Hand-over after the customer visit: cordless robotic pool cleaner

The customer is a garden and pool brand that sells through DIY chains and online. It wants a cordless robot that cleans the floor of family pools by itself. It expects 50,000 a year. Returns go to its own depot, which wants to exchange failed electrics with a screwdriver and open no watertight joint.

What they need:
- Floors up to 70 m², of any outline, falling up to 8 degrees, cleaned in one run of 1.5 h.
- Rating plate: 10.8 V, 37 W of motor power, IP68, 2 m depth.
- Their charger is fixed: 12.6 V, 2 A, with a 5.5 x 2.1 mm barrel plug.
- At least 2 litres of leaves and sand per run. Grains of 0.2 mm must stay inside.
- No larger than 370 x 370 mm in plan and 190 mm high, to suit their carton. No more than 3.6 kg dry.
- It sinks by itself and stays on the floor.
- The owner lifts it out with one hand, full of water: 80 N on the grip. It must then drain.
- The owner opens and empties it without tools, with no more than 35 N per hand.
- Anything that a hand can twist bears 1.5 N m.
- A 12 mm test finger must not reach powered moving parts while the cleaner is closed.
- It lives in chlorinated water and dries in full sun.

Our side: a plastics products firm with its own moulding hall, toolroom and assembly lines. Regular suppliers cover machining, sheet metal, pressings, castings, rubber, springs, textiles, coating, electronics, batteries and motors.

**Design reasoning**

**What the pool asks**

Covering 70 m² twice in 5,400 s with a mouth 0.112 m wide takes 140 / (5,400 x 0.112) = 0.23 m/s. I aim for 0.27 m/s. Drag on a body 0.324 m wide and 0.15 m high is then about ½ x 1,000 x 0.27² x 0.049 = 1.8 N, with a drag coefficient of 1. Slope, brushes and wheels come on top, so I want 6 N of thrust.

The other cases are 20 kPa at 2 m depth, 80 N on the grip and 1.5 N m on any knob.

**Pushing without grip**

Driven wheels are the obvious choice. A cleaner at the 3.6 kg limit would have about 0.75 kg left under water, or 7.4 N. With friction of 0.3 on slimy tile it could push 2.2 N, but drag and an 8 degree slope already need 2.8 N. Jets need no grip, and the suction pump makes one anyway. The four wheels therefore run free.

Water enters two floor slots, drops its dirt in the tray, rises through a mesh, passes an impeller and leaves at one end. The opposite end drives it back.

**Steering with three pumps**

One pump per end only shuttles. A swivelling nozzle would steer, but needs another drive and another moving seal. I put two pumps side by side at the rear and one in front.

Each rear jet leaves about 15 mm off centre. Vanes slant it 18 degrees inward, which raises its lever about the side wheels to as much as 42 mm, if the whole jet follows them. The front wheel is a castor with 8 mm of trail, so it doesn't scrub in a turn; the rear wheel is fixed and does. Both rear pumps share one outlet flap, so the slower one must keep turning, at about 1,500 rpm, or water runs back through it.

**Pump and motor**

The outlet's ports are about 50 mm wide in all and 13 mm high, or 650 mm². Thrust of 6 N needs 3.0 m/s and 2.0 l/s, which is ½ x 6 x 3.0 = 9 W in the jet. A 555 motor gives 0.05 N m at 4,500 rpm, or 23.6 W, so pump, mesh and ducts together need 38 %, which is to be measured. Its peak of 0.2 N m helps to clear grit.

The drive is direct. A 39.3 mm impeller of glass-filled PP sits on the 5 mm shaft, carried by the motor's own bearings. Its tip gap is 0.9 to 1.0 mm.

**One dry box**

Separate motor cans would need cables through sealed walls. One box holds motors, battery and boards, with one gasket and three shaft exits, each with two lip seals. The lid carries the motors and a tower that brings button, lamps and charge socket up to the deck. At 2 m the water presses the lid on with 0.0164 m² x 19.6 kPa = 322 N.

The lid is clear PC, so that the lamps show. PC cracks under lasting stress in wet service, so the motor screws have shoulders 3.05 mm long in a 3.0 mm plate. The shoulder takes the clamp force and the plastic only an O-ring's.

The on/off knob turns a magnet above the lid, over a Hall switch inside, and needs no seal. Its two lugs take 1.5 / (2 x 0.0099) = 76 N each at the stops. On 1.1 x 3.8 mm of upright flank that is 18 MPa, which ASA bears, as it yields at about 40 MPa.

A second Hall switch hangs on a 12 mm spacer under the main board. A block magnet, potted in epoxy in the tray, stands beside it behind the box's wall. Without the tray the motors get no power.

The box hangs in an open shaft of the tray, where pool water cools it.

**Making it sink**

The box displaces about 1.2 litres, and most of the rest is plastic that nearly floats. Three steel plates under the battery add 0.36 kg. I estimate 0.4 kg of weight left under water, so without them it would hardly sink.

The pump throats hang 14 mm below the shell's roof and would trap air round them. Three 5 mm holes let it out, at the price of a little unfiltered water.

**Filter and emptying**

A flat ring of 180 micron nylon lies over the tray, round the motor box. About 48,000 mm² of free plan under 50 mm of height gives 2.4 litres. Suction lifts the frame 0.2 mm against a wall of the shell and an apron of the box, so the owner has no clamps to work.

Two sprung tabs, each with two hooks, hold the shell on the tray. The hooks' faces lean back 10 degrees, so the load draws them shut. Four rubber umbrella valves drain the tray; two sit in the nose, which hangs lowest when the cleaner is lifted by its rear grip.

**Materials and moulds**

At 50,000 a year the plastics are injection moulded, so most main walls stay between about 2 and 3.2 mm and deep faces get draft. ASA serves for tray, shell, deck and forks because it stands sun. PP serves for wheels, brush holders and filter frame because it stands chlorine. Handle and motor box are PC-ABS, the handle painted. Gasket, filter seal, button, charge cap and valves are pressed from silicone. Ballast and battery strap are stamped. Screws and pins are 316 stainless.

**Battery, boards and wires**

Six 18650 cells of 3.0 Ah give 10.8 V x 6.0 Ah = 65 Wh and suit the given charger. Reversing takes 37 W on the front pump. Going ahead should take about 2 x 15 W. A motor draws 12 A stalled, so each has a 5 A resettable fuse and a current shunt.

All wires stay in the dry unit, and all but the aerial reach the main board on keyed plugs. The battery lead has a loop of 140 mm, so that the lid lifts off before it is unplugged.

**Assembly and service**

Seals, socket, boards and motors go into the lid. Ballast, battery and strap go into the box. The lid is screwed on, button and impellers follow, and the closed unit is leak tested. Outlets, deck, handle and knob go on the shell, then the unit goes in from below on four screws, and the charge cap from outside. Magnet, forks, brushes, valves and inlet flaps go on the tray. The filter is laid in and the shell pressed down.

The depot opens the tabs, takes out those four screws and exchanges the whole unit unopened.

**Check against the brief**

- Size: met, 330 mm wide over the tabs, 328 mm long with the castor swung forward, and 166 mm high, against 370, 370 and 190 mm.
- Mass: met, 3.27 kg against 3.6 kg.
- Area, outline and slope: to be tested. The 6 N of thrust is an estimate, and the controller's path isn't in the model yet.
- Run of 1.5 h: to be tested. With 2.6 Ah cells, nine tenths of the charge would be 50.5 Wh, which at a mean of 34 W gives 1.49 h. Reversing all the time would give under 1.4 h. The pack therefore has 3.0 Ah cells of the same size, which give 10.8 x 6.0 x 0.9 / 37 = 1.58 h even then, but cost more and charge longer.
- 10.8 V and 37 W: met; the front pump takes 37 W, the rear pair runs throttled at about 30 W.
- Charger: met, 3 x 4.2 = 12.6 V, and the 5.5 x 2.1 mm socket bears 3 A.
- IP68 at 2 m: to be tested. The shaft seals are the wearing parts, and their press fit keeps the PC round them under stress, as the lid screws do with lid and box. Both stresses have to be worked out before release.
- Debris: room met, about 2.4 litres against 2; suction with that load is to be tested.
- Grains of 0.2 mm: the mesh holds them; the frame's rims seal only under suction, so to be tested.
- Sinking and staying down: to be tested. Air that stays inside could leave only about 0.23 kg. The jet can tip it over the front wheel with 6 N x 0.128 m = 0.77 N m; 0.4 kg holds 3.9 N x 0.138 m = 0.54 N m. Drag's share has to be worked out, and ballast added if it tips.
- 80 N lift: to be tested. With each side's three screws taken as rigid, the rear one sees about 83 N over 10.5 mm of thread, and each hook 20 N if the four share evenly. Handle bending needs a pull test.
- Draining: to be tested.
- Opening force: estimated at 20 to 27 N, to be tested. It strains a tab's root by up to 1.5 x 1.4 x 2.5 / 18.8² = 1.5 %, much for ASA in frequent use; a longer tab would ease that.
- 1.5 N m on the knob: met while the spring holds it down, 18 MPa against about 40. A hand that also pulls up with more than 14 N lifts the lugs in their tracks, so that is to be tested. If they can climb out, the spindle needs a stop.
- Test finger: met while closed; no outlet port is wider than 8 mm at its narrowest, and the filter lies between the floor slots and the blades. With the tray off, the knob and the water probes alone would let the blades turn if the probes are wet and the knob is at on. The tray's magnet and the second Hall switch therefore cut the motors' power whenever the tray is off. The switch is on by 9.5 mT and off below 3 mT; I estimate 13 mT with the tray on and under 2 mT once it is 8 mm lower. That is to be tested with wet probes and the knob at on. There is no separate emergency stop.
- Chlorine and sun: ASA and PP chosen for it, PC, PC-ABS and the inlet flaps' ABS not; ageing to be tested.
- Depot exchange: met, four screws.

One more weak spot is heat. I estimate the front motor's can at 50 K over the water, so two thermistors let the controller slow the pumps. They sit on the board, not on the cans, so whether they notice a hot motor in time is to be tested. If not, one must move to the front can.

design.py (build123d, millimetres) builds the pieces and their assembly, and ends with product, the parts list, where each made piece names the folder of its shop programs. Its other words: bodies: what moves as one, the first standing still; joins: how the copies of a body hold; joints: a tree, each at 0 in the pose drawn; holds_by: the pair that keeps a setting, or hand, or load; flexible: thin and springy; stops: copies that meet at the end of a range; followers: pushed along until they touch; rolls: how it runs on the floor; springs: their two ends; cables: drawn only; order: each copy with the way it comes from, and how far; show: about six seconds of the product at work; along: threaded on before the wire is fixed; limbs: a latch, tab or flap that bends as part of its piece; yearly: how many are made in a year; spec: the ratings, loads, sizes and flows of such a product; turn: leaves its place by turning; drives: what moves each axis. Part 1 of 2:

FILE: design.py
"""Cordless jet-driven pool cleaner. X runs along the handle, whose grip is at the rear (-X); every large piece is drawn where it sits."""

import functools
import math

from build123d import *


# ---- Skins. Each is a stack of rings; a ring lists the corners of its left half from front to rear.
# ---- BENDS rounds each corner along its ring, CREASES rounds each ring across, both as a setback in mm.
WALL, SHELL_WALL = 2.5, 3
SEAM, RIM_TOP, PLATE, DECK_TOP = 67, 80, 120, 158.5
HALF_WIDTH = 162

SHELL_RIM = [(166.5, 0), (157.5, 30), (154, 36.5), (118.5, 105.5), (65, HALF_WIDTH), (-65, HALF_WIDTH), (-118.5, 105.5), (-156.5, 31), (-154.8, 25), (-160, 0)]
SHELL_BENDS = [24, 2, 2, 45, 30, 30, 45, 1.5, 1.5, 22]
SHELL_FLANK = [(160, 0, 82.5), (152.5, 32, 83), (149, 41, 85), (113.5, 97.5, 91.5), (63, 143.5, 99), (-57, 136.5, 100), (-103.5, 93.5, 97.5), (-137, 39.5, 95.5), (-140, 30, 89.5), (-143, 0, 88.5)]
SHELL_SHOULDER = [(152, 0, 86.5), (146, 35, 86.5), (143, 45, 90), (107, 90, 103), (60, 125.5, 117), (-50, 111.5, 118.5), (-88, 82, 114), (-118, 48, 110.5), (-120, 35, 104), (-122, 0, 103.5)]
SHELL_RIDGE = [(142, 0, 91.5), (138, 37, 91), (136, 46, 94.5), (103, 81, 106), (61, 107, 118), (-37, 92, 119), (-76, 70, 115.5), (-110, 46.5, 112.5), (-113, 36, 109), (-114, 0, 109)]
SHELL_VALLEY = [(113, 0, 108), (112, 41, 107.5), (116, 50, 107), (96, 75, 106.5), (57, 100, 112.5), (-36, 87, 117.5), (-73, 66, 116), (-104, 44, 116.5), (-107.5, 36, 114.5), (-108, 0, 114.5)]
SHELL_CROWN = [(105.5, 0, 120), (105, 39, 120), (100, 47, 121), (79, 62, 124), (53, 78, 127.5), (-35, 76, 125), (-68, 60, 120.8), (-98, 41.5, 120.6), (-104, 35.5, 120.2), (-104.5, 0, 120.2)]
SHELL_PLATE = [(102, 0), (101.5, 36), (94, 41), (71, 51), (49, 61), (-35, 62), (-65, 57.5), (-95, 40), (-101, 35), (-101.5, 0)]
SHELL_CREASES = [0, 0, 20, 0, 0, 0, 3, 0]

TURRET_BASE = [(72, 34), (47, 47), (0, 52), (-62, 56), (-98, 37.5)]
TURRET_EDGE = [(67, 31, 157), (46, 43, 158), (0, 48, 158.2), (-52, 46.5, 154.5), (-77.5, 34, 148.5)]
TURRET_CROWN = [(62, 26, 158.2), (44, 35, 158.4), (2, 37, 158.4), (-32, 35, 158), (-48, 26, 157.5)]
TURRET_FLAT = [(56, 20), (42, 26), (4, 26), (-14, 24), (-24, 18)]
TURRET_BENDS, TURRET_CREASES = [7, 11, 22, 24, 10], [0, 0, 14, 0]
COLLAR_CREST = [(80, 36.5, 152), (50, 52.5, 155), (-60, 55.8, 160.6)]
COLLAR_BENDS, COLLAR_END, MOAT = [6, 9, 2], -33, 149

HANDLE_LIP = [(80.5, 36.8, 146), (50.2, 53, 148), (-42, 55.8, 151), (-77, 48.5, 153.5), (-112.5, 37.5, 155.5)]
HANDLE_INNER = [(80.6, 36.9, 152), (50.3, 53.1, 155), (-42, 56, 159.7), (-78, 50.5, 161.5), (-114, 40, 161.5)]
HANDLE_CROWN = [(91, 40.5, 148), (55, 69, 146), (-41.5, 72.5, 147.5), (-84, 61, 155), (-127.5, 44.5, 160.5)]
HANDLE_OUTER = [(100, 44, 142.8), (58, 82.5, 133), (-41, 86.5, 131.5), (-90, 68.5, 145), (-139.5, 48, 155)]
HANDLE_HEM = [(100.2, 44.1, 140.4), (58.2, 82.7, 130), (-41, 86.7, 128.5), (-90.1, 68.8, 141), (-139.8, 48.2, 150.5)]
HANDLE_BENDS, HANDLE_CREASES = [6, 9, 12, 24, 11], [0, 1.5, 16, 1.5, 0]

TRAY_WALL, FLOOR, KNEE = 3.2, 12, 45  # floor gap
LIP_INSET, LIP_H, LIP_PLAY = 1.65, 4.5, 0.3  # the tray's lip in the shell's rebate
TRAY_FOOT = [(158, 0), (150.5, 28), (148, 34), (113, 99), (56, 140), (-56, 140), (-103, 93), (-135, 28), (-136.5, 22), (-139, 0)]

# ---- Screws for plastics: shank, length, pilot hole, clearance hole, boss
LARGE, MEDIUM, SMALL = (3.5, 13, 2.9, 3.9, 7.2), (2.9, 9.5, 2.4, 3.3, 6), (2.2, 6.5, 1.9, 2.5, 4.8)
TOWER_D, TOWER_BORE = 12, 7.8
HANDLE_SCREWS, HANDLE_SEAT, HANDLE_PILOT_ENDS = [(-24, 69), (42, 67), (73, 54)], 130.5, (145.5, 143.5, 142)
DECK_SCREWS, DECK_SEAT, DECK_GATE = [(-10, 34), (30, 31)], 140, (9, 53.2)
UNIT_SCREWS, UNIT_SEAT, UNIT_PILOT_ENDS = [(-52, 70), (62, 72)], 107, (119, 121.5)
DECK_SPIGOTS, SPIGOT_H = [DECK_SCREWS[0], (DECK_SCREWS[1][0], -DECK_SCREWS[1][1])], 1.8  # two towers take the deck's bosses and locate it
GRIP_SCREWS, GRIP_SEAT, GRIP_END = [(-126, 26)], 151, -86

# ---- Latches: a flared tab of the shell's rim on each side, with two hooks under barbs of the tray
TAB_HALF, TAB_SLIT, TAB_ROOT, TAB_KNEE, TAB_END, TAB_T, TAB_FLARE = 29, 1.8, 79, 62.2, 57, 1.4, 2.85
TAB_INNER, TAB_OUTER = HALF_WIDTH - TAB_T, HALF_WIDTH + TAB_FLARE
CATCH, CATCH_DEPTH, CATCH_ANGLE, HOOK_X = 60.2, 2.5, 10, (13, 26)  # the catch leans back, so that the load draws it shut
CATCH_RISE = CATCH_DEPTH * math.tan(math.radians(CATCH_ANGLE))
BARBS, BARB_W, BARB_UNDER = (14.7, 19.5, 24.3), 2.4, CATCH + CATCH_RISE + 0.4
SCOOP_HALF, SCOOP_Y, SCOOP_TOP, SCOOP_WALL = 12, 151, 61, 2.4  # room for a fingertip behind each tab
GUARD_WIDTH, GUARD_END = 3.5, 47
ROOF_RIBS, ROOF_RIB_UNDER, HANDLE_RIBS = (-18, 0, 18), 106, (-112, -96, -76, -56, -38, -8, 8, 24)
RIM_RIBS = [(46, 155, 83), (94, 125, 38), (128, 76, 29), (150, 32, 8)]  # x, y and heading in one quarter

# ---- Pumps: one in front, two side by side at the rear
PUMPS = {"front": (66, 0), "left": (-46, 27), "right": (-46, -27)}
THROAT_D, THROAT_END, IMPELLER_D, IMPELLER_Z = 41, 103, 39.3, 104
VENTS, VENT_D = [(-30, 0), (48, 33)], 5  # the air round the throats leaves by these, the deck's middle and the finger dish, so that the cleaner sinks
HUB_D, HUB_H, BLADES, BLADE_SWEEP, BLADE_RISE, BLADE_T = 10.6, 12.4, 3, 100, 9.6, 2
MOTOR_D, MOTOR_L, NOSE_D, NOSE_H, MOTOR_HOLES = 37, 57, 13, 4.5, 12.5  # 555 can motor: two M3 holes 25 apart
SHAFT_D, SHAFT_FLAT, SHAFT_END = 5, 2, 114
SEAL_D, SEAL_H, SEAL_SEAT, SEAL_PRESS = 12, 4, 94.5, 0.2
SHOULDER_D, SHOULDER_L, SHOULDER_HEAD = 4, 3.05, 8  # screws of motors and probes: the shoulder takes the clamp force, and the lid only the O-ring's
RING_CORD, RING_SQUEEZED, RING_ROOM = 1.2, 0.94, 3.1  # O-rings of those screws and of the socket; the seat is wider than the ring's bore by the room

# ---- Outlets, given for the rear one; the front one is the same, turned half round
FRAME_HALF, FRAME_CLEAR, FRAME_TOP, FRAME_BACK, FRAME_TOE, FRAME_BROW = 32.3, 29.2, 140.5, -80.5, -100, -85.5
SILL, FRAME_PEG = 121.2, (-88, 30.8)
VANES, VANE_T, VANE_SLANT = (11.2, 20.4), 1.2, 18
FLAP_AXIS, FLAP_LEAN, FLAP_OPENS, KNUCKLE, FLAP_L = (-86.3, 0, 135.4), 33, 60, 2.2, 15.2
FLAP_RIBS, FLAP_RIB_PITCH, FLAP_TOE = [2.2, 2.8, 3.3, 3.7, 3.9], 2.6, (-18.6, 4.4)
HINGE_PIN = (1.5, 8)  # knurled where it sits in the frame

# ---- Controls on the deck
KNOB_X, KNOB_D, KNOB_Z, KNOB_TOP, KNOB_TURN = -54, 27, 159.5, 165.8, 90
KNOB_BOSS_TOP, KNOB_BOSS_UNDER = 159.2, 156.6
STEM_D, STEM_FLAT, STEM_END, LUG_R, LUG_ARC = 6, 2.4, 148, (8, 11.8), (75, 105)
TRACK_FLOOR, DETENT, DETENT_SLOPE = 157.6, 0.5, 35  # a ridge in each lug's track keeps the knob at off or on
KNOB_SPRING = (6.6, 9.4, 3.4)  # as fitted; it pulls the knob down with 14 N
SPINDLE_END, SPINDLE_TOP, MAGNET_ARM, MAGNET_Z = 92, KNOB_BOSS_UNDER - KNOB_SPRING[2], 10, 92.6
MAGNET_OFF, MAGNET_ON = (Rot(0, 0, 180 + way * KNOB_TURN / 2) * Pos(MAGNET_ARM, 0) for way in (-1, 1))  # its places round the spindle
PAD = [(5, 2.6), (14, 10.3), (43.5, 9.8)]
PAD_TOP, PAD_SEAM, BUTTON_X, CAP_SIGN_X, DISH_END, DISH_FLOOR = 159, 24, 15, 33, 52, 155.2
PAD_PLAY, PAD_PEG, BUTTON_BORE, SLEEVE = 0.35, (6.8, 0), 11, (7.5, 8.5, 4.5)
CAP_FOOT, CAP_HINGE, CAP_EARS, CAP_LIP = 26, 26.7, 12.2, (38, 157.4)
SOCKET_X, SOCKET_D, SOCKET_FLAT, SOCKET_PANEL, SOCKET_NUT = 31.8, 8, 3.6, 3.9, (10, 2)  # M8 x 0.75 panel socket
STRIP_TIP, STRIP_ROOT = (-20.5, 1.3), (4.7, 2.2)

# ---- Sealed motor unit
BOX_X, BOX_HALF, BOX_R, BOX_BOTTOM, BOX_TOP, BOX_WALL = (-72, 90), 52, 22, 14, 88, 3
FLANGE, FLANGE_T, LID_TOP = 10, 4, 91
CORD, GROOVE_W, GROOVE_DEPTH = 2.4, 3, 1.85
SEAL_CHANNEL, CHANNEL_END, APRON = (2.5, 4.2), 79.5, (8.1, 9.7)  # walls under the flange, measured out from the box
LID_SCREWS = [(-78, 0), (-69.8, 49.8), (-30, 58), (9, 58), (48, 58), (87.8, 49.8), (96, 0)]
MAST_X, MAST_HALF, MAST_TOP, MAST_PLAY = (-17, 41.6), 14.2, 153.4, 0.15
PROBES, LID_DRAINS = [(62, 36)], (-30, 9, 23, 48)
PACK_X, PACK_HALF, CELL_D = (-19, 38), 35, 19  # six 18650 cells in their sleeve
BALLAST_T, BALLASTS, BALLAST_HALF, STRAP_SCREW = 3.04, 3, 45.5, 42
STRAP_T, STRAP_W, STRAP_R, FOAM_T, FOAM_FITTED = 0.76, 14, 1, 3, 2.1
PACK_MID = sum(PACK_X) / 2
PACK_Z = BOX_BOTTOM + BOX_WALL + BALLASTS * BALLAST_T
PACK_TOP = PACK_Z + 2 * CELL_D
BOARD_T, BOARD_X, BOARD_HALF, BOARD_TOP, BOARD_FINGER = 1.6, (-24, 43), 45, 84, (-66.8, 7.5, 10.5)
BOARD_SCREWS, BOARD_WINDOW = [(-19, 40), (38, 40)], (31, 0, 11)
PANEL_X, PANEL_HALF, PANEL_Z, PANEL_SCREWS, PANEL_PLUG = (-12.5, 26.5), 9.6, 140.5, [(7, -6.2), (23, 6.2)], (-4, 5)
POWER_PLUGS = {"battery": (-8, -39.5), "left": (-8, 39.5), "front": (24, 39.5), "right": (24, -39.5)}
CHARGE_PLUG, LINK_PLUG, PROBE_PLUG, AERIAL = (31, -14), (31, 14), (38.5, 25), (-8, -6)
POWER_PITCH, POWER_HOLE = 5, 1.8  # Amass XT30
SWITCH_H = 5  # tactile switch 6 x 6
VOLTS, MOTOR_WATTS = 10.8, 37

# ---- Tray fittings
WHEEL_D, WHEEL_W, AXLE = 32, 16, (4, 22)
CASTOR_X, CASTOR_TRAIL, CASTOR_ROOM, CASTOR_PIN = 146, 8, 25.5, (4, 18)
FIXED_WHEELS = {"rear": (-140, 0), "left": (0, 143.5), "right": (0, -143.5)}
WHEELS = {**FIXED_WHEELS, "front": (CASTOR_X - CASTOR_TRAIL, 0)}
FORK_GAP, FORK_CHEEK, FORK_PLATE, POCKET_ROOF = 17, 2.5, 2.6, 40
CASTOR_SOCKET_TOP, CASTOR_PIN_END = 51.7, 34
LEG_SPAN, LEG_W, LEG_T, LEG_L, LEG_LEAN, BARB = 12, 7, 1.6, 10, 0.55, 0.7  # snap legs of forks and brushes
INLET_X, INLET_HALF, INLET_TOP, INLET_AXIS, INLET_OPENS = (100, 114), 56, 33, (99, 0, 34.7), 70
TRUNNION_D, KEEPER_Z, KEEPER_T, KEEPER_W, KEEPER_SCREW = 3, 36.4, 2.4, 10, 66
BRUSH_X, BRUSH_CLIP, BRUSH_HALF, BRUSH_UNDER = 84, 85, 74, 9.6
TUFT_D, TUFT_PITCH, TUFT_PRESS = 1.5, 4, 0.5  # the tufts are longer than the floor gap, and the floor bends them
FLOOR_RIBS, FLOOR_RIB_END = (-60, -42, -24, 24, 42, 60), 120
DRAINS, DRAIN_D, DRAIN_WINDOWS = [(0, 95), (129.2, 38.4)], 24, (4.5, 10.2)  # the second pair lies lowest when the cleaner hangs from its grip
FILTER_Z, FILTER_PLATE, FILTER_TOP, FILTER_LIFT, MESH_T = 65.5, 68, 73, 0.2, 0.3  # suction lifts its rims against the shell's and the box's seats
FILTER_INSET, FILTER_RIM, FILTER_SEAT = 4.7, 3.1, (5.5, 7.2)  # measured in from the body's rim
FILTER_OPENING, FILTER_COLLAR = 0.8, (7.4, 10.4)  # measured out from the motor box
TRAY_MAGNET, TRAY_MAGNET_AT, TRAY_SWITCH = (10, 5, 10), (8, 57, FILTER_Z - 10.5), (8, 43)  # the motors run only while the tray holds its magnet beside the switch


# ---- Sculpted bodies
def level(plan, z):
    return [(x, y, z) for x, y, *_ in plan]


def both_sides(half):
    """A whole ring from its left half."""
    return [Vector(p) for p in half] + [Vector(x, -y, z) for x, y, z in half[::-1] if y]


def grown(half, by):
    """A half ring moved outward in plan, at the same heights."""
    ring, out = both_sides(level(half, 0)), []
    for i, (x, y, *z) in enumerate(half):
        a, b = ((q - p).normalized().cross(Vector(0, 0, 1)) for p, q in ((ring[i - 1], ring[i]), (ring[i], ring[(i + 1) % len(ring)])))
        shift = (a + b) * (by / (1 + a.dot(b)))
        out.append((x + shift.X, y and y + shift.Y, *z))
    return out


def inside(halves, wall):
    """The rings of the face that lies one wall inside a skin listed from the bottom up; the first and last ring don't stay level with their caps."""
    rings, out = [both_sides(h) for h in halves], []
    for j, ring in enumerate(rings):
        row = []
        for i, p in enumerate(ring[:len(halves[j])]):
            along = [p - ring[i - 1], ring[(i + 1) % len(ring)] - p]
            across = [rings[k + 1][i] - rings[k][i] for k in (j - 1, j) if 0 <= k < len(rings) - 1]
            normals = [b.cross(a).normalized() for a in along for b in across]
            shift = sum(normals, Vector()).normalized()
            for _ in range(8):
                shift += sum((n * (1 - n.dot(shift)) for n in normals), Vector()) / len(normals)
            q = p + shift * wall
            row.append((q.X, p.Y and q.Y, q.Z))
        out.append(row)
    return out


def blended(points, setbacks, closed):
    """Control points of parabolic spans: straight from corner to corner, rounded at each."""
    def toward(i, k):
        way = points[k] - points[i]
        return points[i] + way * min(setbacks[i] / way.length, 0.94 * setbacks[i] / (setbacks[i] + setbacks[k]))

    runs = [[toward(i, i - 1), p, toward(i, (i + 1) % len(points))] if setbacks[i] else [p] for i, p in enumerate(points)]
    ends = runs[:1] if closed else []
    out = [p for run, after in zip(runs, runs[1:] + ends) for p in (*run, (run[-1] + after[0]) / 2)]
    return out + (runs[0][:1] if closed else runs[-1])


def outline(half, bends):
    return blended(both_sides(half), bends + [b for b, p in zip(bends[::-1], half[::-1]) if p[1]], True)


def flat(ring):
    spans = [ring[i:i + 3] for i in range(0, len(ring) - 1, 2)]
    return Face(Wire([Edge.make_bezier(*span) for span in spans]))


def skin(halves, bends, creases=None, hoop=False):
    """A solid through the rings, with flat ends; a hoop runs from its last ring back to its first."""
    rings = [outline(h, bends) for h in halves]
    net = [blended(column, creases or [0] * len(rings), hoop) for column in zip(*rings)]
    faces = [Face.make_bezier_surface([column[j:j + 3] for column in net[i:i + 3]]) for i in range(0, len(net) - 1, 2) for j in range(0, len(net[0]) - 1, 2)]
    return Solid(Shell(faces if hoop else [*faces, flat(rings[0]), flat(rings[-1])])).fix()


def hollow(rings, wall, floor, roof):
    """The rings of a skin's room, between two levels."""
    first, *middle, last = inside(rings, wall)
    return [level(first, floor), *middle, level(last, roof)]


SHELL_RINGS = [level(SHELL_RIM, SEAM), level(grown(SHELL_RIM, -0.7), RIM_TOP), SHELL_FLANK, SHELL_SHOULDER, SHELL_RIDGE, SHELL_VALLEY, SHELL_CROWN, level(SHELL_PLATE, PLATE)]
TURRET_RINGS = [level(TURRET_BASE, PLATE), TURRET_EDGE, TURRET_CROWN, level(TURRET_FLAT, DECK_TOP)]
HANDLE_RINGS = [HANDLE_HEM, HANDLE_OUTER, HANDLE_CROWN, HANDLE_INNER, HANDLE_LIP]
TRAY_RINGS = [level(TRAY_FOOT, FLOOR), level(grown(SHELL_RIM, -3), KNEE), level(SHELL_RIM, SEAM)]


def rim_band(low, high, inset, lean):
    """A slice of the body's plan, set in from the rim; its top is smaller by lean."""
    return skin([level(grown(SHELL_RIM, -inset), low), level(grown(SHELL_RIM, -inset - lean), high)], SHELL_BENDS)


def shell_skin(wall=0.0):
    return skin(hollow(SHELL_RINGS, wall, SEAM - 1, PLATE - wall) if wall else SHELL_RINGS, SHELL_BENDS, SHELL_CREASES)


def turret_skin(wall=0.0):
    return skin(hollow(TURRET_RINGS, wall, PLATE - 1, DECK_TOP - wall) if wall else TURRET_RINGS, TURRET_BENDS, TURRET_CREASES)


def collar_skin(wall=0.0):
    """The raised edge round the deck's front, with the moat inside it."""
    foot = level(grown(COLLAR_CREST, 0.7 - wall), PLATE - bool(wall))
    if wall:
        rings = [foot, level(grown(COLLAR_CREST, 0.1 - wall), MOAT + 2.5 - wall), level(grown(COLLAR_CREST, -5.5), MOAT - wall)]
    else:
        rings = [foot, COLLAR_CREST, grown(COLLAR_CREST, -1.8), level(grown(COLLAR_CREST, -6), MOAT)]
    return skin(rings, COLLAR_BENDS) & tapered(oblong(COLLAR_END - 1.4 + wall, 120, -90, 90), PLATE - 2, 170, 2)


def tray_skin(wall=0.0):
    """The tray is listed from its floor up, and its room is open at the top."""
    if not wall:
        return skin(TRAY_RINGS, SHELL_BENDS, [0, 5, 0])
    rings = [level(grown(TRAY_FOOT, -0.55 * wall), FLOOR + wall), level(grown(SHELL_RIM, -3 - wall), KNEE + 0.35 * wall), level(grown(SHELL_RIM, 0.2 - wall), SEAM + LIP_H + 1.5)]
    return skin(rings, SHELL_BENDS, [0, 5, 0])


# ---- Moulded features, each with its draft. They act on the part that is being built.
def paired(spots):
    return [(x, side * y) for x, y in spots for side in ((1, -1) if y else (1,))]


def quartered(spots):
    return paired([(side * x, y) for x, y in spots for side in (1, -1)])


def polygon(points, r=0.0):
    face = Face(Wire.make_polygon(points))
    return face.fillet_2d(r, face.vertices()) if r else face


def oblong(x0, x1, y0, y1, r=0.0):
    return polygon([(x0, y0), (x1, y0), (x1, y1), (x0, y1)], r)


def centred(length, width, r=0.0):
    return oblong(-length / 2, length / 2, -width / 2, width / 2, r)


def sector(r0, r1, start, end):
    inner, outer = (Edge.make_circle(r, start_angle=start, end_angle=end) for r in (r0, r1))
    return Face(Wire([outer, Edge.make_line(outer @ 1, inner @ 1), inner, Edge.make_line(inner @ 0, outer @ 0)]))


def box_plan(out):
    return oblong(BOX_X[0] - out, BOX_X[1] + out, -BOX_HALF - out, BOX_HALF + out, BOX_R + out)


def mast_plan(out):
    return oblong(MAST_X[0] - out, MAST_X[1] + out, -MAST_HALF - out, MAST_HALF + out, 6 + out)


def tapered(face, root, tip, draft=1.0):
    """The face, drawn from height root to height tip, and narrowing on the way."""
    face, way = Pos(0, 0, root) * face, Vector(0, 0, tip - root)
    face = face if face.normal_at().dot(way) > 0 else -face
    return Solid.extrude_taper(face, way, draft) if draft else Solid.extrude(face, way)


def pad(face, root, tip, draft=1.0, at=(Location(),), mode=Mode.ADD):
    solid = tapered(face, root, tip, draft)
    add([place * solid for place in at], mode=mode)


def pocket(face, mouth, floor, draft=1.0, at=(Location(),)):
    pad(face, mouth, floor, draft, at, Mode.SUBTRACT)


def boss(spots, d, root, tip, draft=1.0, mode=Mode.ADD):
    """Round bosses, d across at the tip."""
    h, way = abs(tip - root), (0, 0, tip - root)
    planes = [Plane((x, y, root), z_dir=way) for x, y in spots]
    add([Solid.make_cone(d / 2 + h * math.tan(math.radians(draft)), d / 2, h, p) if draft else Solid.make_cylinder(d / 2, h, p) for p in planes], mode=mode)


def bore(spots, d, mouth, floor, draft=0.0):
    boss(spots, d, mouth, floor, draft, Mode.SUBTRACT)


def pilot(spots, screw, mouth, floor):
    """Cored holes for a screw that cuts its own thread."""
    bore(spots, screw[2] - 0.1, mouth, floor, 0.52)


def across(profile, half):
    """A profile in (x, z), drawn out along y to each side."""
    return Solid.extrude(Plane.XZ.offset(-half) * profile, (0, -2 * half, 0))


def along(profile, half):
    """A profile in (y, z), drawn out along x to each side."""
    return Solid.extrude(Plane.YZ.offset(-half) * profile, (2 * half, 0, 0))


def box_hoop(inner, outer, root, tip):
    """A wall round the motor box's plan, from inner to outer at its tip."""
    lean = abs(tip - root) * math.tan(math.radians(1))
    return tapered(box_plan(outer + lean), root, tip) - tapered(box_plan(inner), tip, root)


def places(spots):
    return [Pos(x, y) for x, y in spots]


ORIGIN, ENDS = [(0, 0)], [Location(), Rot(0, 0, 180)]
RIB_PLACES = [Pos(sx * x, sy * y) * Rot(0, 0, sx * sy * heading) for x, y, heading in RIM_RIBS for sx in (1, -1) for sy in (1, -1)]
BRUSH_CLIPS = [Pos(x, y) * Rot(0, 0, 90) for x, y in quartered([(BRUSH_X, BRUSH_CLIP)])]


def barb_window():
    return oblong(LEG_SPAN / 2 - LEG_LEAN, LEG_SPAN / 2 + 1.6, -LEG_W / 2 - 0.6, LEG_W / 2 + 0.6)


def snap_legs(at, root, plate):
    """Two legs with barbs that face outward, and a window in the plate under each barb."""
    out, catch = LEG_SPAN / 2, root + LEG_L + 0.1
    leg = polygon([(out - LEG_T - LEG_LEAN, root), (out - LEG_LEAN, root), (out, catch), (out + BARB + 0.1, catch), (out + BARB + 0.1, catch + 0.6), (out - 0.5, catch + 3.4), (out - LEG_T + 0.1, catch + 3.4)])
    leg = across(leg, LEG_W) & tapered(centred(30, LEG_W), root, catch + 4, 0.6)
    both = [place * end for place in at for end in ENDS]
    pocket(barb_window(), root, root - plate, 0, both)
    add([place * leg for place in both])


def snap_sockets(at, root):
    pad(centred(LEG_SPAN + 4.6, LEG_W + 4.6, 2), root + 1, root + LEG_L, 1, at)
    pocket(centred(LEG_SPAN + 0.5, LEG_W + 0.5), root, root + LEG_L, 0.6, at)


# ---- Upper housing
def hook_notch(side):
    """The room over one hook of the left tab; it opens to that end of the tab."""
    back, slope = TAB_OUTER - TAB_T + 0.05, math.tan(math.radians(CATCH_ANGLE))
    plan = polygon([(back, CATCH - 0.1), (back, TAB_KNEE + 0.1), (TAB_INNER + 0.25, SEAM), (back - 6, SEAM), (back - 6, CATCH - 0.1 + 6 * slope)])
    notch = Plane.YZ * tapered(plan, TAB_HALF, HOOK_X[0] - 1, 0.55)
    return notch if side > 0 else notch.mirror(Plane.YZ)


def latch_tab():
    back, tip = TAB_OUTER - TAB_T - 0.2, TAB_INNER + 0.05
    with BuildPart() as hooks:
        with BuildSketch(Plane.YZ):
            Polygon((back + 0.6, CATCH + 1), (tip, CATCH + 1), (tip + 0.03, CATCH - 0.2), (back + 0.1, TAB_END), (back + 0.6, TAB_END), align=None)
        extrude(amount=TAB_HALF, both=True)
        pad(centred(HOOK_X[1] - HOOK_X[0], 12), CATCH + 1, TAB_END, 1, places([(side * sum(HOOK_X) / 2, back) for side in (1, -1)]), Mode.INTERSECT)
    with BuildPart() as tab:
        with BuildSketch(Plane.YZ):
            Polygon((TAB_INNER, SEAM), (back, TAB_KNEE), (back + 0.1, TAB_END), (TAB_OUTER - 0.1, TAB_END), (TAB_OUTER, TAB_KNEE), (HALF_WIDTH, SEAM), align=None)
        extrude(amount=TAB_HALF, both=True)
        face = polygon([(-TAB_HALF - 0.5, SEAM + 6), (-TAB_HALF + 0.8, TAB_END), (TAB_HALF - 0.8, TAB_END), (TAB_HALF + 0.5, SEAM + 6)], 3)
        add(across(face, 200), mode=Mode.INTERSECT)
        add(hooks.part)
        add([hook_notch(side) for side in (1, -1)], mode=Mode.SUBTRACT)
    return tab.part


def latch_slits():
    return [end * Pos(side * (TAB_HALF + TAB_SLIT / 2), HALF_WIDTH - 1.8) * tapered(centred(TAB_SLIT, 5.4), SEAM, TAB_ROOT, 3) for end in ENDS for side in (1, -1)]


@functools.cache
def make_shell():
    pumps, roof = list(PUMPS.values()), PLATE - SHELL_WALL
    seat, mast = FILTER_TOP + FILTER_LIFT, MAST_PLAY - (PLATE - 2 - LID_TOP) * math.tan(math.radians(1))
    with BuildPart() as room:
        add(shell_skin(SHELL_WALL))
        add(rim_band(seat, RIM_TOP + 12, FILTER_SEAT[0], -0.25) - rim_band(seat - 1, RIM_TOP + 13, FILTER_SEAT[1], 0.25), mode=Mode.SUBTRACT)  # the filter's outer rim seals on this wall
        boss(pumps, THROAT_D + 4.4, PLATE, THROAT_END, mode=Mode.SUBTRACT)
        boss(paired(UNIT_SCREWS), LARGE[4], PLATE + 10, UNIT_SEAT, mode=Mode.SUBTRACT)
        pocket(oblong(-0.95, 0.95, MAST_HALF + 2, HALF_WIDTH), PLATE + 10, ROOF_RIB_UNDER, 0.6, [end * Pos(x, 0) for end in ENDS for x in ROOF_RIBS])
        pocket(centred(12, 1.9), RIM_TOP + 14, seat + 0.5, 0.6, RIB_PLACES)
    with BuildPart() as shell:
        add(shell_skin())
        boss(paired(HANDLE_SCREWS), TOWER_D, PLATE - 1, HANDLE_SEAT)
        boss(paired(DECK_SCREWS), TOWER_D, PLATE - 1, DECK_SEAT)
        boss(DECK_SPIGOTS, TOWER_D - 0.4, DECK_SEAT, DECK_SEAT + SPIGOT_H)
        bore(DECK_SPIGOTS, LARGE[4] + 0.2, DECK_SEAT + SPIGOT_H, DECK_SEAT, 1)
        bore(DECK_SPIGOTS, LARGE[4] + 0.2, DECK_SEAT + SPIGOT_H, DECK_SEAT + SPIGOT_H - 0.7, 40)
        add(room.part, mode=Mode.SUBTRACT)
        add(rim_band(SEAM - 1, SEAM + LIP_H + 0.4, LIP_INSET - LIP_PLAY - 0.05, 0.3), mode=Mode.SUBTRACT)  # rebate for the tray's lip
        pocket(oblong(-TAB_HALF - 1.5, TAB_HALF + 1.5, TAB_INNER - 3.2, TAB_INNER), SEAM, TAB_ROOT, 3, ENDS)
        add(latch_slits(), mode=Mode.SUBTRACT)
        add([end * latch_tab() for end in ENDS])
        bore(pumps, THROAT_D, THROAT_END, PLATE, 0.6)
        bore(pumps, THROAT_D, THROAT_END, THROAT_END + 1.5, 35)  # bell mouths
        for spots, top in ((HANDLE_SCREWS, HANDLE_SEAT), (DECK_SCREWS, DECK_SEAT)):
            bore(paired(spots), TOWER_BORE, roof - 1, top - WALL, 1)
            bore(paired(spots), LARGE[3], top - WALL, top)
        for spot, end in zip(UNIT_SCREWS, UNIT_PILOT_ENDS):
            pilot(paired([spot]), LARGE, UNIT_SEAT, end)
        pocket(mast_plan(mast), roof, PLATE, 0)  # the mast is the pilot that centres the impellers in their throats
        pocket(mast_plan(mast + 1), roof, roof + 1.2, 45)
        pocket(centred(6, 5), PLATE, PLATE - 0.6, 0, places([DECK_GATE]))  # room for the deck's gate mark
        bore([(KNOB_X, 0)], 9.7, roof, PLATE)
        bore(paired(VENTS), VENT_D, roof, PLATE)
        bore(quartered([FRAME_PEG]), 2.5, roof, PLATE)
    return shell.part


def pad_plan(out):
    (x0, y0), (x1, y1), (x2, y2) = PAD
    face = polygon([(x0 - out, -y0 - out / 2), (x1 - out / 2, -y1 - out), (x2 + out, -y2 - out), (x2 + out, y2 + out), (x1 - out / 2, y1 + out), (x0 - out, y0 + out / 2)])
    face = face.fillet_2d(2.5 + out, face.vertices().group_by(Axis.X)[2])
    return face.fillet_2d(8, [v for v in face.vertices() if abs(v.X - x1 + out / 2) < 0.01])


def strip_plan(out, ahead=0.0):
    (x0, y0), (x1, y1) = STRIP_TIP, STRIP_ROOT
    face = polygon([(x0 - out, -y0 - out), (x1 + ahead, -y1 - out), (x1 + ahead, y1 + out), (x0 - out, y0 + out)])
    return face.fillet_2d(y0 + out - 0.15, face.vertices().group_by(Axis.X)[0])


def knob_boss(wall=0.0):
    with BuildPart() as hump:
        with BuildSketch(Plane.XZ):
            with BuildLine():
                top, r = KNOB_BOSS_TOP - wall * 1.04, KNOB_D / 2 - wall
                Polyline((r + 7.5, 149.5 - wall / 2), (r + 7.5, 148 - wall), (0, 148 - wall), (0, top), (r, top))
                Bezier((r, top), (r + 2, 152), (r + 7.5, 149.5 - wall / 2))
            make_face()
        revolve(axis=Axis.Z)
    return Pos(KNOB_X, 0) * hump.part


def finger_dish(wall=0.0):
    """It sinks toward the charge cap, under whose lip it ends."""
    front, top = PAD[2][0], DECK_TOP + 0.1
    rise = (top - DISH_FLOOR) / (DISH_END - front)
    ramp = polygon([(front - 9, top), (front - 9, DISH_FLOOR - wall), (front + wall / 5, DISH_FLOOR - wall), (DISH_END + wall / 5 + wall / rise, top)])
    plan = oblong(front - 2 - wall / 5, DISH_END + 0.5 + wall, -11 - wall, 11 + wall)
    plan = plan.fillet_2d(6 + wall, plan.vertices().group_by(Axis.X)[-1])
    return across(ramp, 20) & tapered(plan.fillet_2d(1, plan.vertices().group_by(Axis.X)[0]), top, DISH_FLOOR - wall - 1, 8)


def chamber_walls():
    """Plans of the walls that part the pump chambers from the middle of the turret."""
    (fx, _), (rx, ry), r = PUMPS["front"], PUMPS["left"], THROAT_D / 2 + 1.5
    with BuildLine() as front:
        arc = CenterArc((fx, 0), r, 122, 116)
        PolarLine(arc @ 0, 34, 32)
        PolarLine(arc @ 1, 34, -32)
    with BuildLine() as rear:
        FilletPolyline((rx + r, 62), (rx + r, 6), (KNOB_X, 6), radius=ry - 6)
        mirror(about=Plane.XZ)
        ThreePointArc((KNOB_X, 6), (KNOB_X - 6, 0), (KNOB_X, -6))
    return [Face(line.wire().offset_2d(1.05)) for line in (front, rear)] + [oblong(FRAME_BACK + 0.3, KNOB_X - 6, -1.05, 1.05)]


def outlet_notches():
    return [end * tapered(oblong(FRAME_TOE - 9, FRAME_BACK + reach, -FRAME_HALF - 1.3, FRAME_HALF + 1.3), PLATE - 1, FRAME_TOP + 0.1, 3) for end, reach in zip(ENDS, (1.1, 4.4))]


@functools.cache
def make_deck():
    knob = [(KNOB_X, 0)]
    walls, hump, hump_room, dish, dish_wall = chamber_walls(), knob_boss(), knob_boss(WALL), finger_dish(), finger_dish(WALL)
    under, tracks = DECK_TOP - WALL, [Pos(KNOB_X, 0) * end for end in ENDS]
    ridge = sector(LUG_R[0] - 1.2, LUG_R[1] + 1.2, LUG_ARC[1] - 3, LUG_ARC[0] + KNOB_TURN + 3)
    track = sector(LUG_R[0] - 0.3, LUG_R[1] + 0.3, LUG_ARC[0], LUG_ARC[1] + KNOB_TURN)
    with BuildPart() as room:
        add([turret_skin(WALL), collar_skin(WALL), hump_room])
        add(dish_wall, mode=Mode.SUBTRACT)
        for plan in walls:
            pocket(plan, DECK_TOP + 1, PLATE - 2, 0.55)
        boss(paired(DECK_SCREWS), LARGE[4], DECK_TOP, DECK_SEAT, mode=Mode.SUBTRACT)
    with BuildPart() as deck:
        add([turret_skin(), collar_skin(), hump])
        pad(oblong(KNOB_X - 18.5, KNOB_X - 12, -1.6, 1.6, 1.2), 149, KNOB_BOSS_TOP - 0.2, 2)  # index rib under the knob's pointer
        add(room.part, mode=Mode.SUBTRACT)
        add(outlet_notches(), mode=Mode.SUBTRACT)
        pilot(paired(DECK_SCREWS), LARGE, DECK_SEAT, DECK_TOP - WALL - 1)
        bore(knob, STEM_D + 0.3, KNOB_BOSS_TOP, KNOB_BOSS_UNDER - 1)
        pocket(track, KNOB_BOSS_TOP, TRACK_FLOOR, 0, tracks)  # the knob's two lugs stop at the ends of these
        pad(ridge, TRACK_FLOOR, TRACK_FLOOR + DETENT, 90 - DETENT_SLOPE, tracks)
        add(dish, mode=Mode.SUBTRACT)
        pocket(pad_plan(PAD_PLAY), DECK_TOP + 1, under - 0.5, 0)
        pocket(oblong(PAD[1][0] - 3, PAD_SEAM - 0.5, -PAD[1][1] - 1.2, PAD[1][1] + 1.2), under - 0.1, under + 1.1, 45)  # lead-in for the button
        pocket(strip_plan(0.1, 1), DECK_TOP + 1, DECK_TOP - WALL - 0.5, 0)
    return deck.part


def handle_rings(wall):
    first, *middle, last = inside(HANDLE_RINGS, wall)
    return [[(x, y, p[2]) for (x, y, _), p in zip(first, HANDLE_HEM)], *middle, [(x, y, p[2]) for (x, y, _), p in zip(last, HANDLE_LIP)]]


@functools.cache
def make_handle():
    with BuildPart() as bosses:
        boss(paired(HANDLE_SCREWS), LARGE[4], 160, HANDLE_SEAT)
        boss(paired(GRIP_SCREWS), SMALL[4], 165, GRIP_SEAT)
        pad(centred(5, 1.2), 160, FRAME_TOP + 0.1, 0.6, places(paired([(3.6 - FRAME_BACK, 24)])))  # ribs that hold the front outlet down
        core = handle_rings(WALL / 2)
        add(skin(core + [level(core[-1], PLATE), level(core[0], PLATE)], HANDLE_BENDS, HANDLE_CREASES + [0, 0], True), mode=Mode.INTERSECT)
    with BuildPart() as ribs:
        pad(centred(1.6, 200), 165, PLATE, 0.52, places([(x, 0) for x in HANDLE_RIBS]))
        add(Pos(0, 0, 0.5) * skin(core, HANDLE_BENDS, HANDLE_CREASES, True), mode=Mode.INTERSECT)
    with BuildPart() as handle:
        add(skin(HANDLE_RINGS + handle_rings(WALL)[::-1], HANDLE_BENDS, HANDLE_CREASES + HANDLE_CREASES[::-1], True))
        add([bosses.part, ribs.part])
        for spot, end in zip(HANDLE_SCREWS, HANDLE_PILOT_ENDS):
            pilot(paired([spot]), LARGE, HANDLE_SEAT, end)
        pilot(paired(GRIP_SCREWS), SMALL, GRIP_SEAT, GRIP_SEAT + SMALL[1] - 0.7)
    return handle.part


def grip_rings(drop, inset):
    """Outer edge, belly and inner edge of the grip's underside."""
    outer, inner = ([(x, y, z - drop) for x, y, z in grown(ring, by)] for ring, by in ((HANDLE_HEM, -inset), (HANDLE_LIP, inset)))
    return [outer, [((a[0] + b[0]) / 2, (a[1] + b[1]) / 2, (a[2] + b[2]) / 2 - 5) for a, b in zip(outer, inner)], inner]


@functools.cache
def make_grip_cover():  # underside
    screws = paired(GRIP_SCREWS)
    with BuildPart() as cover:
        add(skin(grip_rings(0.2, 2.1) + grip_rings(2.2, 2.22)[::-1], HANDLE_BENDS, [0, 9, 0, 0, 9, 0], True))
        pad(oblong(-160, GRIP_END, -100, 100), 165, 125, 1, mode=Mode.INTERSECT)
        boss(screws, 8, GRIP_SEAT - 2.6, GRIP_SEAT)
        bore(screws, 4.8, GRIP_SEAT - 6, GRIP_SEAT - 1.4, 1)
        bore(screws, SMALL[3], GRIP_SEAT - 2, GRIP_SEAT)
    return cover.part


def seat_x(z):
    """The slanted seat of an outlet flap, at height z."""
    lean = math.radians(FLAP_LEAN)
    return FLAP_AXIS[0] + KNUCKLE / math.cos(lean) + (z - FLAP_AXIS[2]) * math.tan(lean)


FLAP_STOP = FLAP_AXIS[0] + KNUCKLE + 0.3
BAR_UNDER = FLAP_AXIS[2] - 1.4


def flap_recess():
    seat_top = SILL + (FLAP_STOP - seat_x(SILL)) / math.tan(math.radians(FLAP_LEAN))
    side = polygon([(FRAME_TOE - 2, SILL), (seat_x(SILL), SILL), (FLAP_STOP, seat_top), (FLAP_STOP + 0.1, FRAME_TOP + 1), (FRAME_TOE - 2, FRAME_TOP + 1)])
    return across(side, 40) & tapered(centred(300, 2 * FRAME_CLEAR + 0.5), FRAME_TOP + 1, PLATE, 0.6)


def outlet_ports():
    """The vanes between the ports seat the flap, keep fingers out and slant each half's jet inward, so that unequal pumps turn the cleaner"""
    back, toe, t = FRAME_BACK + 1, seat_x(SILL) + 0.4, VANE_T / 2
    shift = (back - toe) * math.tan(math.radians(VANE_SLANT))
    walls = [(0, 0), *((y, y - shift) for y in VANES), (FRAME_CLEAR, FRAME_CLEAR)]

    def section(a, b, side, z, less):
        corners = [(back - less, a[0] + t + less), (toe + less, a[1] + t + less), (toe + less, b[1] - t - less), (back - less, b[0] - t - less)]
        return Wire.make_polygon([(x, side * y, z) for x, y in corners])

    return [Solid.make_loft([section(a, b, side, PLATE, 0), section(a, b, side, BAR_UNDER, 0.2)], True) for a, b in zip(walls, walls[1:]) for side in (1, -1)]


@functools.cache
def make_outlet_frame():
    with BuildPart() as frame:
        with BuildSketch(Plane.XY.offset(PLATE)):
            add(oblong(FRAME_TOE, FRAME_BACK, -FRAME_HALF - 1.05, FRAME_HALF + 1.05, 1.5))
        with BuildSketch(Plane.XY.offset(FRAME_TOP)):
            add(oblong(FRAME_BROW, FRAME_BACK - 0.3, -FRAME_HALF, FRAME_HALF, 1.5))
        loft()
        add(flap_recess(), mode=Mode.SUBTRACT)
        add(outlet_ports(), mode=Mode.SUBTRACT)
        boss(paired([FRAME_PEG]), 2.3, PLATE, PLATE - WALL, 0)
        with Locations(FLAP_AXIS):
            Cylinder(HINGE_PIN[0] / 2 - 0.01, 80, rotation=(90, 0, 0), mode=Mode.SUBTRACT)
    return frame.part


FLAP_HALF = FRAME_CLEAR - 0.2
FLAP_TAIL = (KNUCKLE + 0.3 + KNUCKLE * math.cos(math.radians(FLAP_LEAN + FLAP_OPENS))) / math.sin(math.radians(FLAP_LEAN + FLAP_OPENS))


@functools.cache
def make_outlet_flap():
    """Drawn lying flat, with its hinge on the y axis. The corner of its tail stops it when it is open."""
    with BuildPart() as flap:
        Cylinder(KNUCKLE, 2 * FLAP_HALF, rotation=(90, 0, 0))
        add(across(polygon([(-FLAP_L, -KNUCKLE), (0, -KNUCKLE), (KNUCKLE, 0), (FLAP_TAIL, KNUCKLE), (-2, KNUCKLE), (-2.1, 0), (-FLAP_L, 0)]), FLAP_HALF))
        x, z = FLAP_TOE
        add(across(polygon([(-FLAP_L, -KNUCKLE), (0.4 - FLAP_L, 0), (x + 0.9, z), (x, z), (x, z - 1.4)]), FLAP_HALF - 0.6))  # the toe that covers the sill
        for k, height in enumerate(FLAP_RIBS):
            x = -FLAP_L + 1 + (len(FLAP_RIBS) - 1 - k) * FLAP_RIB_PITCH
            with BuildSketch(Plane.XZ):
                with BuildLine():
                    Polyline((x - 0.7, height - 0.7), (x - 0.9, 0), (x + 0.9, 0), (x + 0.7, height - 0.7))
                    ThreePointArc((x + 0.7, height - 0.7), (x, height - 0.05), (x - 0.7, height - 0.7))
                make_face()
            extrude(amount=FLAP_HALF - 0.6, both=True)
        with Locations((0, FLAP_HALF, 0), (0, -FLAP_HALF, 0)):
            Cylinder(HINGE_PIN[0] / 2 + 0.12, 11, rotation=(90, 0, 0), mode=Mode.SUBTRACT)
    return flap.part


def d_plan(d, flat_at):
    """A round section with one flat, which faces +x."""
    y = math.sqrt(d * d / 4 - flat_at * flat_at)
    return Face(Wire([Edge.make_three_point_arc((flat_at, y), (-d / 2, 0), (flat_at, -y)), Edge.make_line((flat_at, -y), (flat_at, y))]))


@functools.cache
def make_knob():
    r, disc = KNOB_D / 2, KNOB_Z + 2.2
    with BuildPart() as bar:
        with BuildSketch(Plane.XY.offset(KNOB_Z)):
            with BuildLine():
                Bezier((-r - 4.5, 1.6), (-r + 2, 6.4), (0, 6), (r - 1.2, 3.6))
                mirror(about=Plane.XZ)
                Line((-r - 4.5, 1.6), (-r - 4.5, -1.6))
                Line((r - 1.2, 3.6), (r - 1.2, -3.6))
            make_face()
        with BuildSketch(Plane.XY.offset(KNOB_TOP + 0.5)):
            with BuildLine():
                Bezier((-r - 3.5, 1.1), (-r + 2, 4.8), (0, 4.4), (r - 2.4, 2.6))
                mirror(about=Plane.XZ)
                Line((-r - 3.5, 1.1), (-r - 3.5, -1.1))
                Line((r - 2.4, 2.6), (r - 2.4, -2.6))
            make_face()
        loft()
        with BuildSketch(Plane.XZ):
            with BuildLine():
                ThreePointArc((-r - 5, disc + 0.5), (-3, KNOB_TOP), (r, disc + 0.3))
                Polyline((r, disc + 0.3), (r, KNOB_Z), (-r - 5, KNOB_Z), (-r - 5, disc + 0.5))
            make_face()
        extrude(amount=r, both=True, mode=Mode.INTERSECT)
        fillet(bar.edges().filter_by(lambda e: e.bounding_box().size.Z > 2 and e.length < 5), 0.9)
        fillet(bar.faces().sort_by(Axis.Z)[-1].edges(), 0.6)
    with BuildPart() as knob:
        boss(ORIGIN, KNOB_D - 0.2, KNOB_Z, disc, 2.5)
        fillet(knob.edges().group_by(Axis.Z)[-1], 1)
        add(bar.part)
        bore([(-9.6, 0), (-5.2, 0), (5.4, 0)], 2.8, KNOB_Z, disc + 0.6, 3)  # cored under the bar
        boss(ORIGIN, STEM_D, KNOB_Z, KNOB_BOSS_UNDER, 0)
        pad(d_plan(STEM_D, STEM_FLAT), KNOB_BOSS_UNDER, STEM_END, 0.6)
        bore(ORIGIN, 1.5, STEM_END, disc + 1.4, 0.52)  # pilot hole, which also cores the stem
        pad(sector(*LUG_R, *LUG_ARC), KNOB_Z, TRACK_FLOOR + DETENT, 0, ENDS)
        pad(sector(*LUG_R, *LUG_ARC), TRACK_FLOOR + DETENT, TRACK_FLOOR, 90 - DETENT_SLOPE, ENDS)
    return knob.part


@functools.cache
def make_knob_spindle():
    centre, magnet = ORIGIN, [tuple(MAGNET_OFF.position)[:2]]
    with BuildPart() as spindle:
        boss(centre, 8.4, SPINDLE_END, SPINDLE_TOP, 0.52)
        boss(magnet, 8.8, SPINDLE_END, MAGNET_Z + 4.4)
        pad(oblong(-MAGNET_ARM, 0, -2.2, 2.2), SPINDLE_END, SPINDLE_END + 4.2, 1, [MAGNET_OFF])
        pocket(d_plan(STEM_D + 0.24, STEM_FLAT + 0.12), KNOB_BOSS_UNDER, STEM_END, 0.6)
        bore(centre, 5.2, SPINDLE_END, STEM_END - 1.6, 0.52)
        bore(centre, SMALL[3], STEM_END - 2, STEM_END)
        bore(magnet, 6.2, SPINDLE_END, MAGNET_Z + 3, 1)
    return spindle.part

SOCKET_TOP, SOCKET_SEAT, CUP_FLOOR = MAST_TOP + SOCKET_NUT[1], MAST_TOP - SOCKET_PANEL, MAST_TOP - SLEEVE[2]


@functools.cache
def make_button_pad():
    """The power button. Its bung seals the mast, and the deck lies on its flange."""
    button, end = [(BUTTON_X, 0)], PAD_SEAM - 0.2
    with BuildPart() as rubber:
        pad(pad_plan(0), MAST_TOP, PAD_TOP, 0)
        pocket(oblong(end, 50, -14, 14), MAST_TOP, PAD_TOP, 0)
        chamfer(rubber.edges().group_by(Axis.Z)[-1], 0.5)
        pad(oblong(8, end - 0.5, -12.6, 12.6, 2), MAST_TOP, DECK_TOP - WALL, 0)  # flange
        boss([PAD_PEG], 1.86, MAST_TOP, MAST_TOP - 1, 0)
        boss(button, BUTTON_BORE + 0.5, MAST_TOP, CUP_FLOOR + 0.5, 0)  # the bung, squeezed a fifth between sleeve and cup
        bore(button, SLEEVE[1] - 0.1, CUP_FLOOR, MAST_TOP)
        bore(button, SLEEVE[0] - 0.3, MAST_TOP, MAST_TOP + 1.2)  # the sleeve is shut in between this shoulder and the cup's floor
        bore(button, SLEEVE[1] - 0.1, MAST_TOP + 1.2, PAD_TOP - 1.4)
        boss(button, 4, PAD_TOP - 1.4, PANEL_Z + BOARD_T + SWITCH_H + 0.45)
        with BuildSketch(Plane.XY.offset(PAD_TOP)):  # the moulded sign for power
            with Locations(*button):
                Circle(4)
                Circle(3.3, mode=Mode.SUBTRACT)
                with Locations((-3.5, 0)):
                    Rectangle(3, 2.8, mode=Mode.SUBTRACT)
                with Locations((-2.2, 0)):
                    Rectangle(4.6, 0.7)
        extrude(amount=-0.25, mode=Mode.SUBTRACT)
    return rubber.part


@functools.cache
def make_charge_cap():
    """It plugs the charge socket and folds back on a web. The ears of its foot are pushed under the deck from outside."""
    socket, start, under = [(SOCKET_X, 0)], PAD_SEAM + 0.2, DECK_TOP - WALL
    with BuildPart() as rubber:
        pad(pad_plan(0), MAST_TOP, PAD_TOP, 0)
        pocket(oblong(0, start, -14, 14), MAST_TOP, PAD_TOP, 0)
        chamfer(rubber.edges().group_by(Axis.Z)[-1], 0.4)
        pocket(oblong(CAP_FOOT, 50, -14, 14), MAST_TOP, SOCKET_TOP, 0)
        pocket(oblong(CAP_FOOT, 2 * CAP_HINGE - CAP_FOOT, -14, 14), SOCKET_TOP, PAD_TOP - 1.1, 0)
        pocket(oblong(CAP_LIP[0], 50, -14, 14), SOCKET_TOP, CAP_LIP[1], 0)
        with BuildSketch(Plane.YZ.offset(start)):
            Polygon((-CAP_EARS, under), (-CAP_EARS, under - 0.8), (2.2 - CAP_EARS, MAST_TOP), (CAP_EARS - 2.2, MAST_TOP), (CAP_EARS, under - 0.8), (CAP_EARS, under), align=None)
        extrude(amount=CAP_FOOT - start)
        boss(socket, 6.1, SOCKET_TOP, SOCKET_TOP - 3, 0)
        bore(socket, 1.9, SOCKET_TOP - 3, SOCKET_TOP - 1.2)
        with BuildSketch(Plane.XY.offset(PAD_TOP)):  # the moulded sign for charging
            with Locations((CAP_SIGN_X, 0)):
                RectangleRounded(5.6, 9, 0.8)
                Rectangle(4.2, 7.6, mode=Mode.SUBTRACT)
                Rectangle(7, 3.4, mode=Mode.SUBTRACT)
                Polygon((-3.2, -0.6), (0.5, -1.5), (0.5, -0.3), (3.2, 0.6), (-0.5, 1.5), (-0.5, 0.3), align=None)
        extrude(amount=-0.25, mode=Mode.SUBTRACT)
    return rubber.part


@functools.cache
def make_indicator_strip():
    under = DECK_TOP - WALL
    with BuildPart() as strip:
        pad(strip_plan(0), under, DECK_TOP + 0.4)
        chamfer(strip.edges().group_by(Axis.Z)[-1], 0.4)
        pad(oblong(MAST_X[0] + 2, STRIP_ROOT[0], -4, 4), under - 1.4, under, 0)  # flange
        pad(strip_plan(0), under, MAST_TOP + 0.2)
    return strip.part


# ---- Tray and what it carries
def wheel_pockets(out):
    """The pockets open to the tray's side; out grows them by a wall."""
    long, wide = WHEEL_D / 2 + 1.5 + out, FORK_GAP / 2 + FORK_CHEEK + 1.2 + out
    rear = oblong(-190, WHEELS["rear"][0] + long, -wide, wide, 2 + out)
    side = oblong(-long, long, WHEELS["left"][1] - wide, 190, 2 + out)
    x, r = CASTOR_X, CASTOR_ROOM + out
    front = Face(Wire([Edge.make_three_point_arc((x, r), (x - r, 0), (x, -r)), *Wire.make_polygon([(x, -r), (190, -r), (190, r), (x, r)], close=False).edges()]))
    return [tapered(plan, FLOOR - 1, POCKET_ROOF + out) for plan in (rear, front, *(end * side for end in ENDS))]


def finger_scoops(out):
    plan = oblong(-SCOOP_HALF - out, SCOOP_HALF + out, SCOOP_Y - out, 190, 3 + out)
    return [end * tapered(plan, POCKET_ROOF - 2, SCOOP_TOP + out) for end in ENDS]


BARB_ROOT, BARB_TIP = TAB_INNER - 0.3, (TAB_INNER + CATCH_DEPTH, TAB_KNEE - 0.4)


def latch_barbs():
    """Three ribs over each hook of the left tab, with a ramp on top."""
    (y, z), back = BARB_TIP, BARB_ROOT - 0.8
    side = polygon([(back, SEAM), (BARB_ROOT, SEAM), (y, z), (y, BARB_UNDER), (back, BARB_UNDER + (y - back) * CATCH_RISE / CATCH_DEPTH)])
    rib = along(side, BARB_W) & Pos(0, y) * tapered(centred(BARB_W + 0.2, 12), SEAM, CATCH)
    return [Pos(way * x, 0) * rib for x in BARBS for way in (1, -1)]


def inlet_plan(out):
    return oblong(INLET_X[0] - 0.4 - out, INLET_X[1] + 0.4 + out, -INLET_HALF - 0.4 - out, INLET_HALF + 0.4 + out, 0.8 + out)


@functools.cache
def make_tray():
    floor, axis = FLOOR + TRAY_WALL, INLET_AXIS[0]
    keepers = quartered([(axis, KEEPER_SCREW)])
    castor, drains, magnet = [(CASTOR_X, 0)], paired(DRAINS), places([TRAY_MAGNET_AT[:2]])
    cheeks = [end * Pos(axis, side * (INLET_HALF + 1.3)) for end in ENDS for side in (1, -1)]
    with BuildPart() as room:
        add(tray_skin(TRAY_WALL))
        add(wheel_pockets(TRAY_WALL - 0.5) + finger_scoops(SCOOP_WALL), mode=Mode.SUBTRACT)
        pocket(centred(15, 2.2), FLOOR + 2, FILTER_Z, 0.55, RIB_PLACES)
        pocket(oblong(-1.1, 1.1, BOX_HALF - 12, FLOOR_RIB_END), FLOOR, floor + 12, 1, [end * Pos(x, 0) for end in ENDS for x in FLOOR_RIBS])
    with BuildPart() as tray:
        add([tray_skin(), rim_band(SEAM, SEAM + LIP_H, LIP_INSET, 0.2)])
        pad(centred(GUARD_WIDTH, 4), SEAM, GUARD_END, 1, places(quartered([(TAB_HALF + 0.6 + GUARD_WIDTH / 2, HALF_WIDTH - 2.2)])))
        add(room.part, mode=Mode.SUBTRACT)
        add(wheel_pockets(0) + finger_scoops(0), mode=Mode.SUBTRACT)
        pocket(oblong(-TAB_HALF - 0.6, TAB_HALF + 0.6, BARB_ROOT - 0.4, 190), POCKET_ROOF - 2, SEAM, 1, ENDS)
        add([end * rib for end in ENDS for rib in latch_barbs()])
        pad(box_plan(3.9), FLOOR + 1, FILTER_Z)  # well for the motor unit
        pocket(box_plan(1.5), FLOOR, FILTER_Z)
        pad(oblong(-7.7, 7.7, -3, 5.2), FLOOR + 1, FILTER_Z, 0.6, magnet)  # holder for the magnet, on the well's outside
        pocket(centred(TRAY_MAGNET[0] + 0.5, TRAY_MAGNET[1] + 0.5), FILTER_Z, TRAY_MAGNET_AT[2], 0.5, magnet)
        pocket(oblong(-5, 5, -1.7, 2.6), FLOOR, TRAY_MAGNET_AT[2] - 2.4, 0.6, magnet)  # cored from below
        pad(inlet_plan(2), FLOOR + 1, INLET_TOP, 1, ENDS)
        pad(centred(KEEPER_W + 4.8, 2.6), FLOOR + 1, KEEPER_Z + 2, 0.6, cheeks)
        pocket(inlet_plan(0), FLOOR, INLET_TOP, 1, ENDS)
        pocket(centred(KEEPER_W + 0.3, 4), KEEPER_Z + 2, KEEPER_Z, 0, cheeks)
        pocket(centred(TRUNNION_D + 0.5, 4), KEEPER_Z, INLET_AXIS[2] - TRUNNION_D / 2 - 0.1, 1, cheeks)
        boss(keepers, MEDIUM[4], FLOOR + 1, KEEPER_Z, 0.6)
        pilot(keepers, MEDIUM, KEEPER_Z, KEEPER_Z - 9)
        bore(keepers, 2.6, FLOOR, KEEPER_Z - 11, 1)  # cored from below
        snap_sockets(places(FIXED_WHEELS.values()), POCKET_ROOF)
        boss(castor, CASTOR_PIN[0] + 4.6, POCKET_ROOF + 1, CASTOR_SOCKET_TOP)
        bore(castor, CASTOR_PIN[0] + 0.25, POCKET_ROOF, CASTOR_SOCKET_TOP)
        snap_sockets(BRUSH_CLIPS, FLOOR)
        bore(drains, 4, FLOOR, floor)
        pocket(sector(*DRAIN_WINDOWS, 7, 53), FLOOR, floor, 1, [p * Rot(0, 0, 60 * k) for p in places(drains) for k in range(6)])
    return tray.part


@functools.cache
def make_wheel():
    """Its axle is the z axis."""
    r, w, hole = WHEEL_D / 2, WHEEL_W / 2, AXLE[0] / 2 + 0.15
    with BuildPart() as wheel:
        with BuildSketch(Plane.XZ) as section:
            Polygon((hole, 0), (r, 0), (r - 0.15, w), (r - 3.2, w), (r - 3.4, 1.2), (hole + 2.3, 1.2), (hole + 2.1, w + 0.2), (hole + 0.08, w + 0.2), align=None)
            fillet([v for v in section.vertices() if v.X > r - 1 and v.Y > 1], 2.4)
            mirror(about=Plane.XZ)
        revolve(axis=Axis.Z)
        for side in (1, -1):
            pad(oblong(hole + 1.5, r - 2.5, -0.8, 0.8), side, side * (w - 1.4), 1, [Rot(0, 0, 60 * k) for k in range(6)])
    return wheel.part


def fork_body(top, trail):
    """A plate and two cheeks; the axle lies behind the origin by trail."""
    axle, under, out = WHEEL_D / 2, top - FORK_PLATE, FORK_GAP / 2 + FORK_CHEEK
    with BuildPart() as fork:
        with BuildSketch(Plane.XZ):
            with BuildLine():
                Polyline((-5.5 - trail, axle - 1), (-10 - trail / 2, under), (-10.1 - trail / 2, top), (10.1 - trail / 4, top), (10 - trail / 4, under), (5.5 - trail, axle - 1))
                ThreePointArc((5.5 - trail, axle - 1), (-trail, axle - 5.6), (-5.5 - trail, axle - 1))
            make_face()
        extrude(amount=out + 1, both=True)
        pad(centred(40, 2 * out + 0.4), top, 5, 0.55, mode=Mode.INTERSECT)
        pocket(centred(40, FORK_GAP + 0.15), 5, under, 0.55)
        with Locations((-trail, 0, axle)):
            Cylinder(AXLE[0] / 2 - 0.05, 30, rotation=(90, 0, 0), mode=Mode.SUBTRACT)
    return fork.part


@functools.cache
def make_fork():
    body = fork_body(POCKET_ROOF, 0)
    with BuildPart() as fork:
        add(body)
        snap_legs([Location()], POCKET_ROOF, FORK_PLATE)
    return fork.part


CASTOR_TOP = POCKET_ROOF - 0.7


@functools.cache
def make_castor_fork():
    """It swivels about the z axis on a narrow thrust ring. Its pin is pressed to the floor of the hole."""
    body = fork_body(CASTOR_TOP, CASTOR_TRAIL)
    with BuildPart() as fork:
        add(body)
        boss(ORIGIN, CASTOR_PIN[0] + 4.4, CASTOR_TOP - 1, CASTOR_PIN_END - 1.2)
        boss(ORIGIN, CASTOR_PIN[0] + 2.6, CASTOR_TOP, POCKET_ROOF, 20)
        bore(ORIGIN, CASTOR_PIN[0] - 0.1, POCKET_ROOF, CASTOR_PIN_END)
        bore(ORIGIN, CASTOR_PIN[0] - 0.1, POCKET_ROOF, POCKET_ROOF - 0.4, 40)
    return fork.part
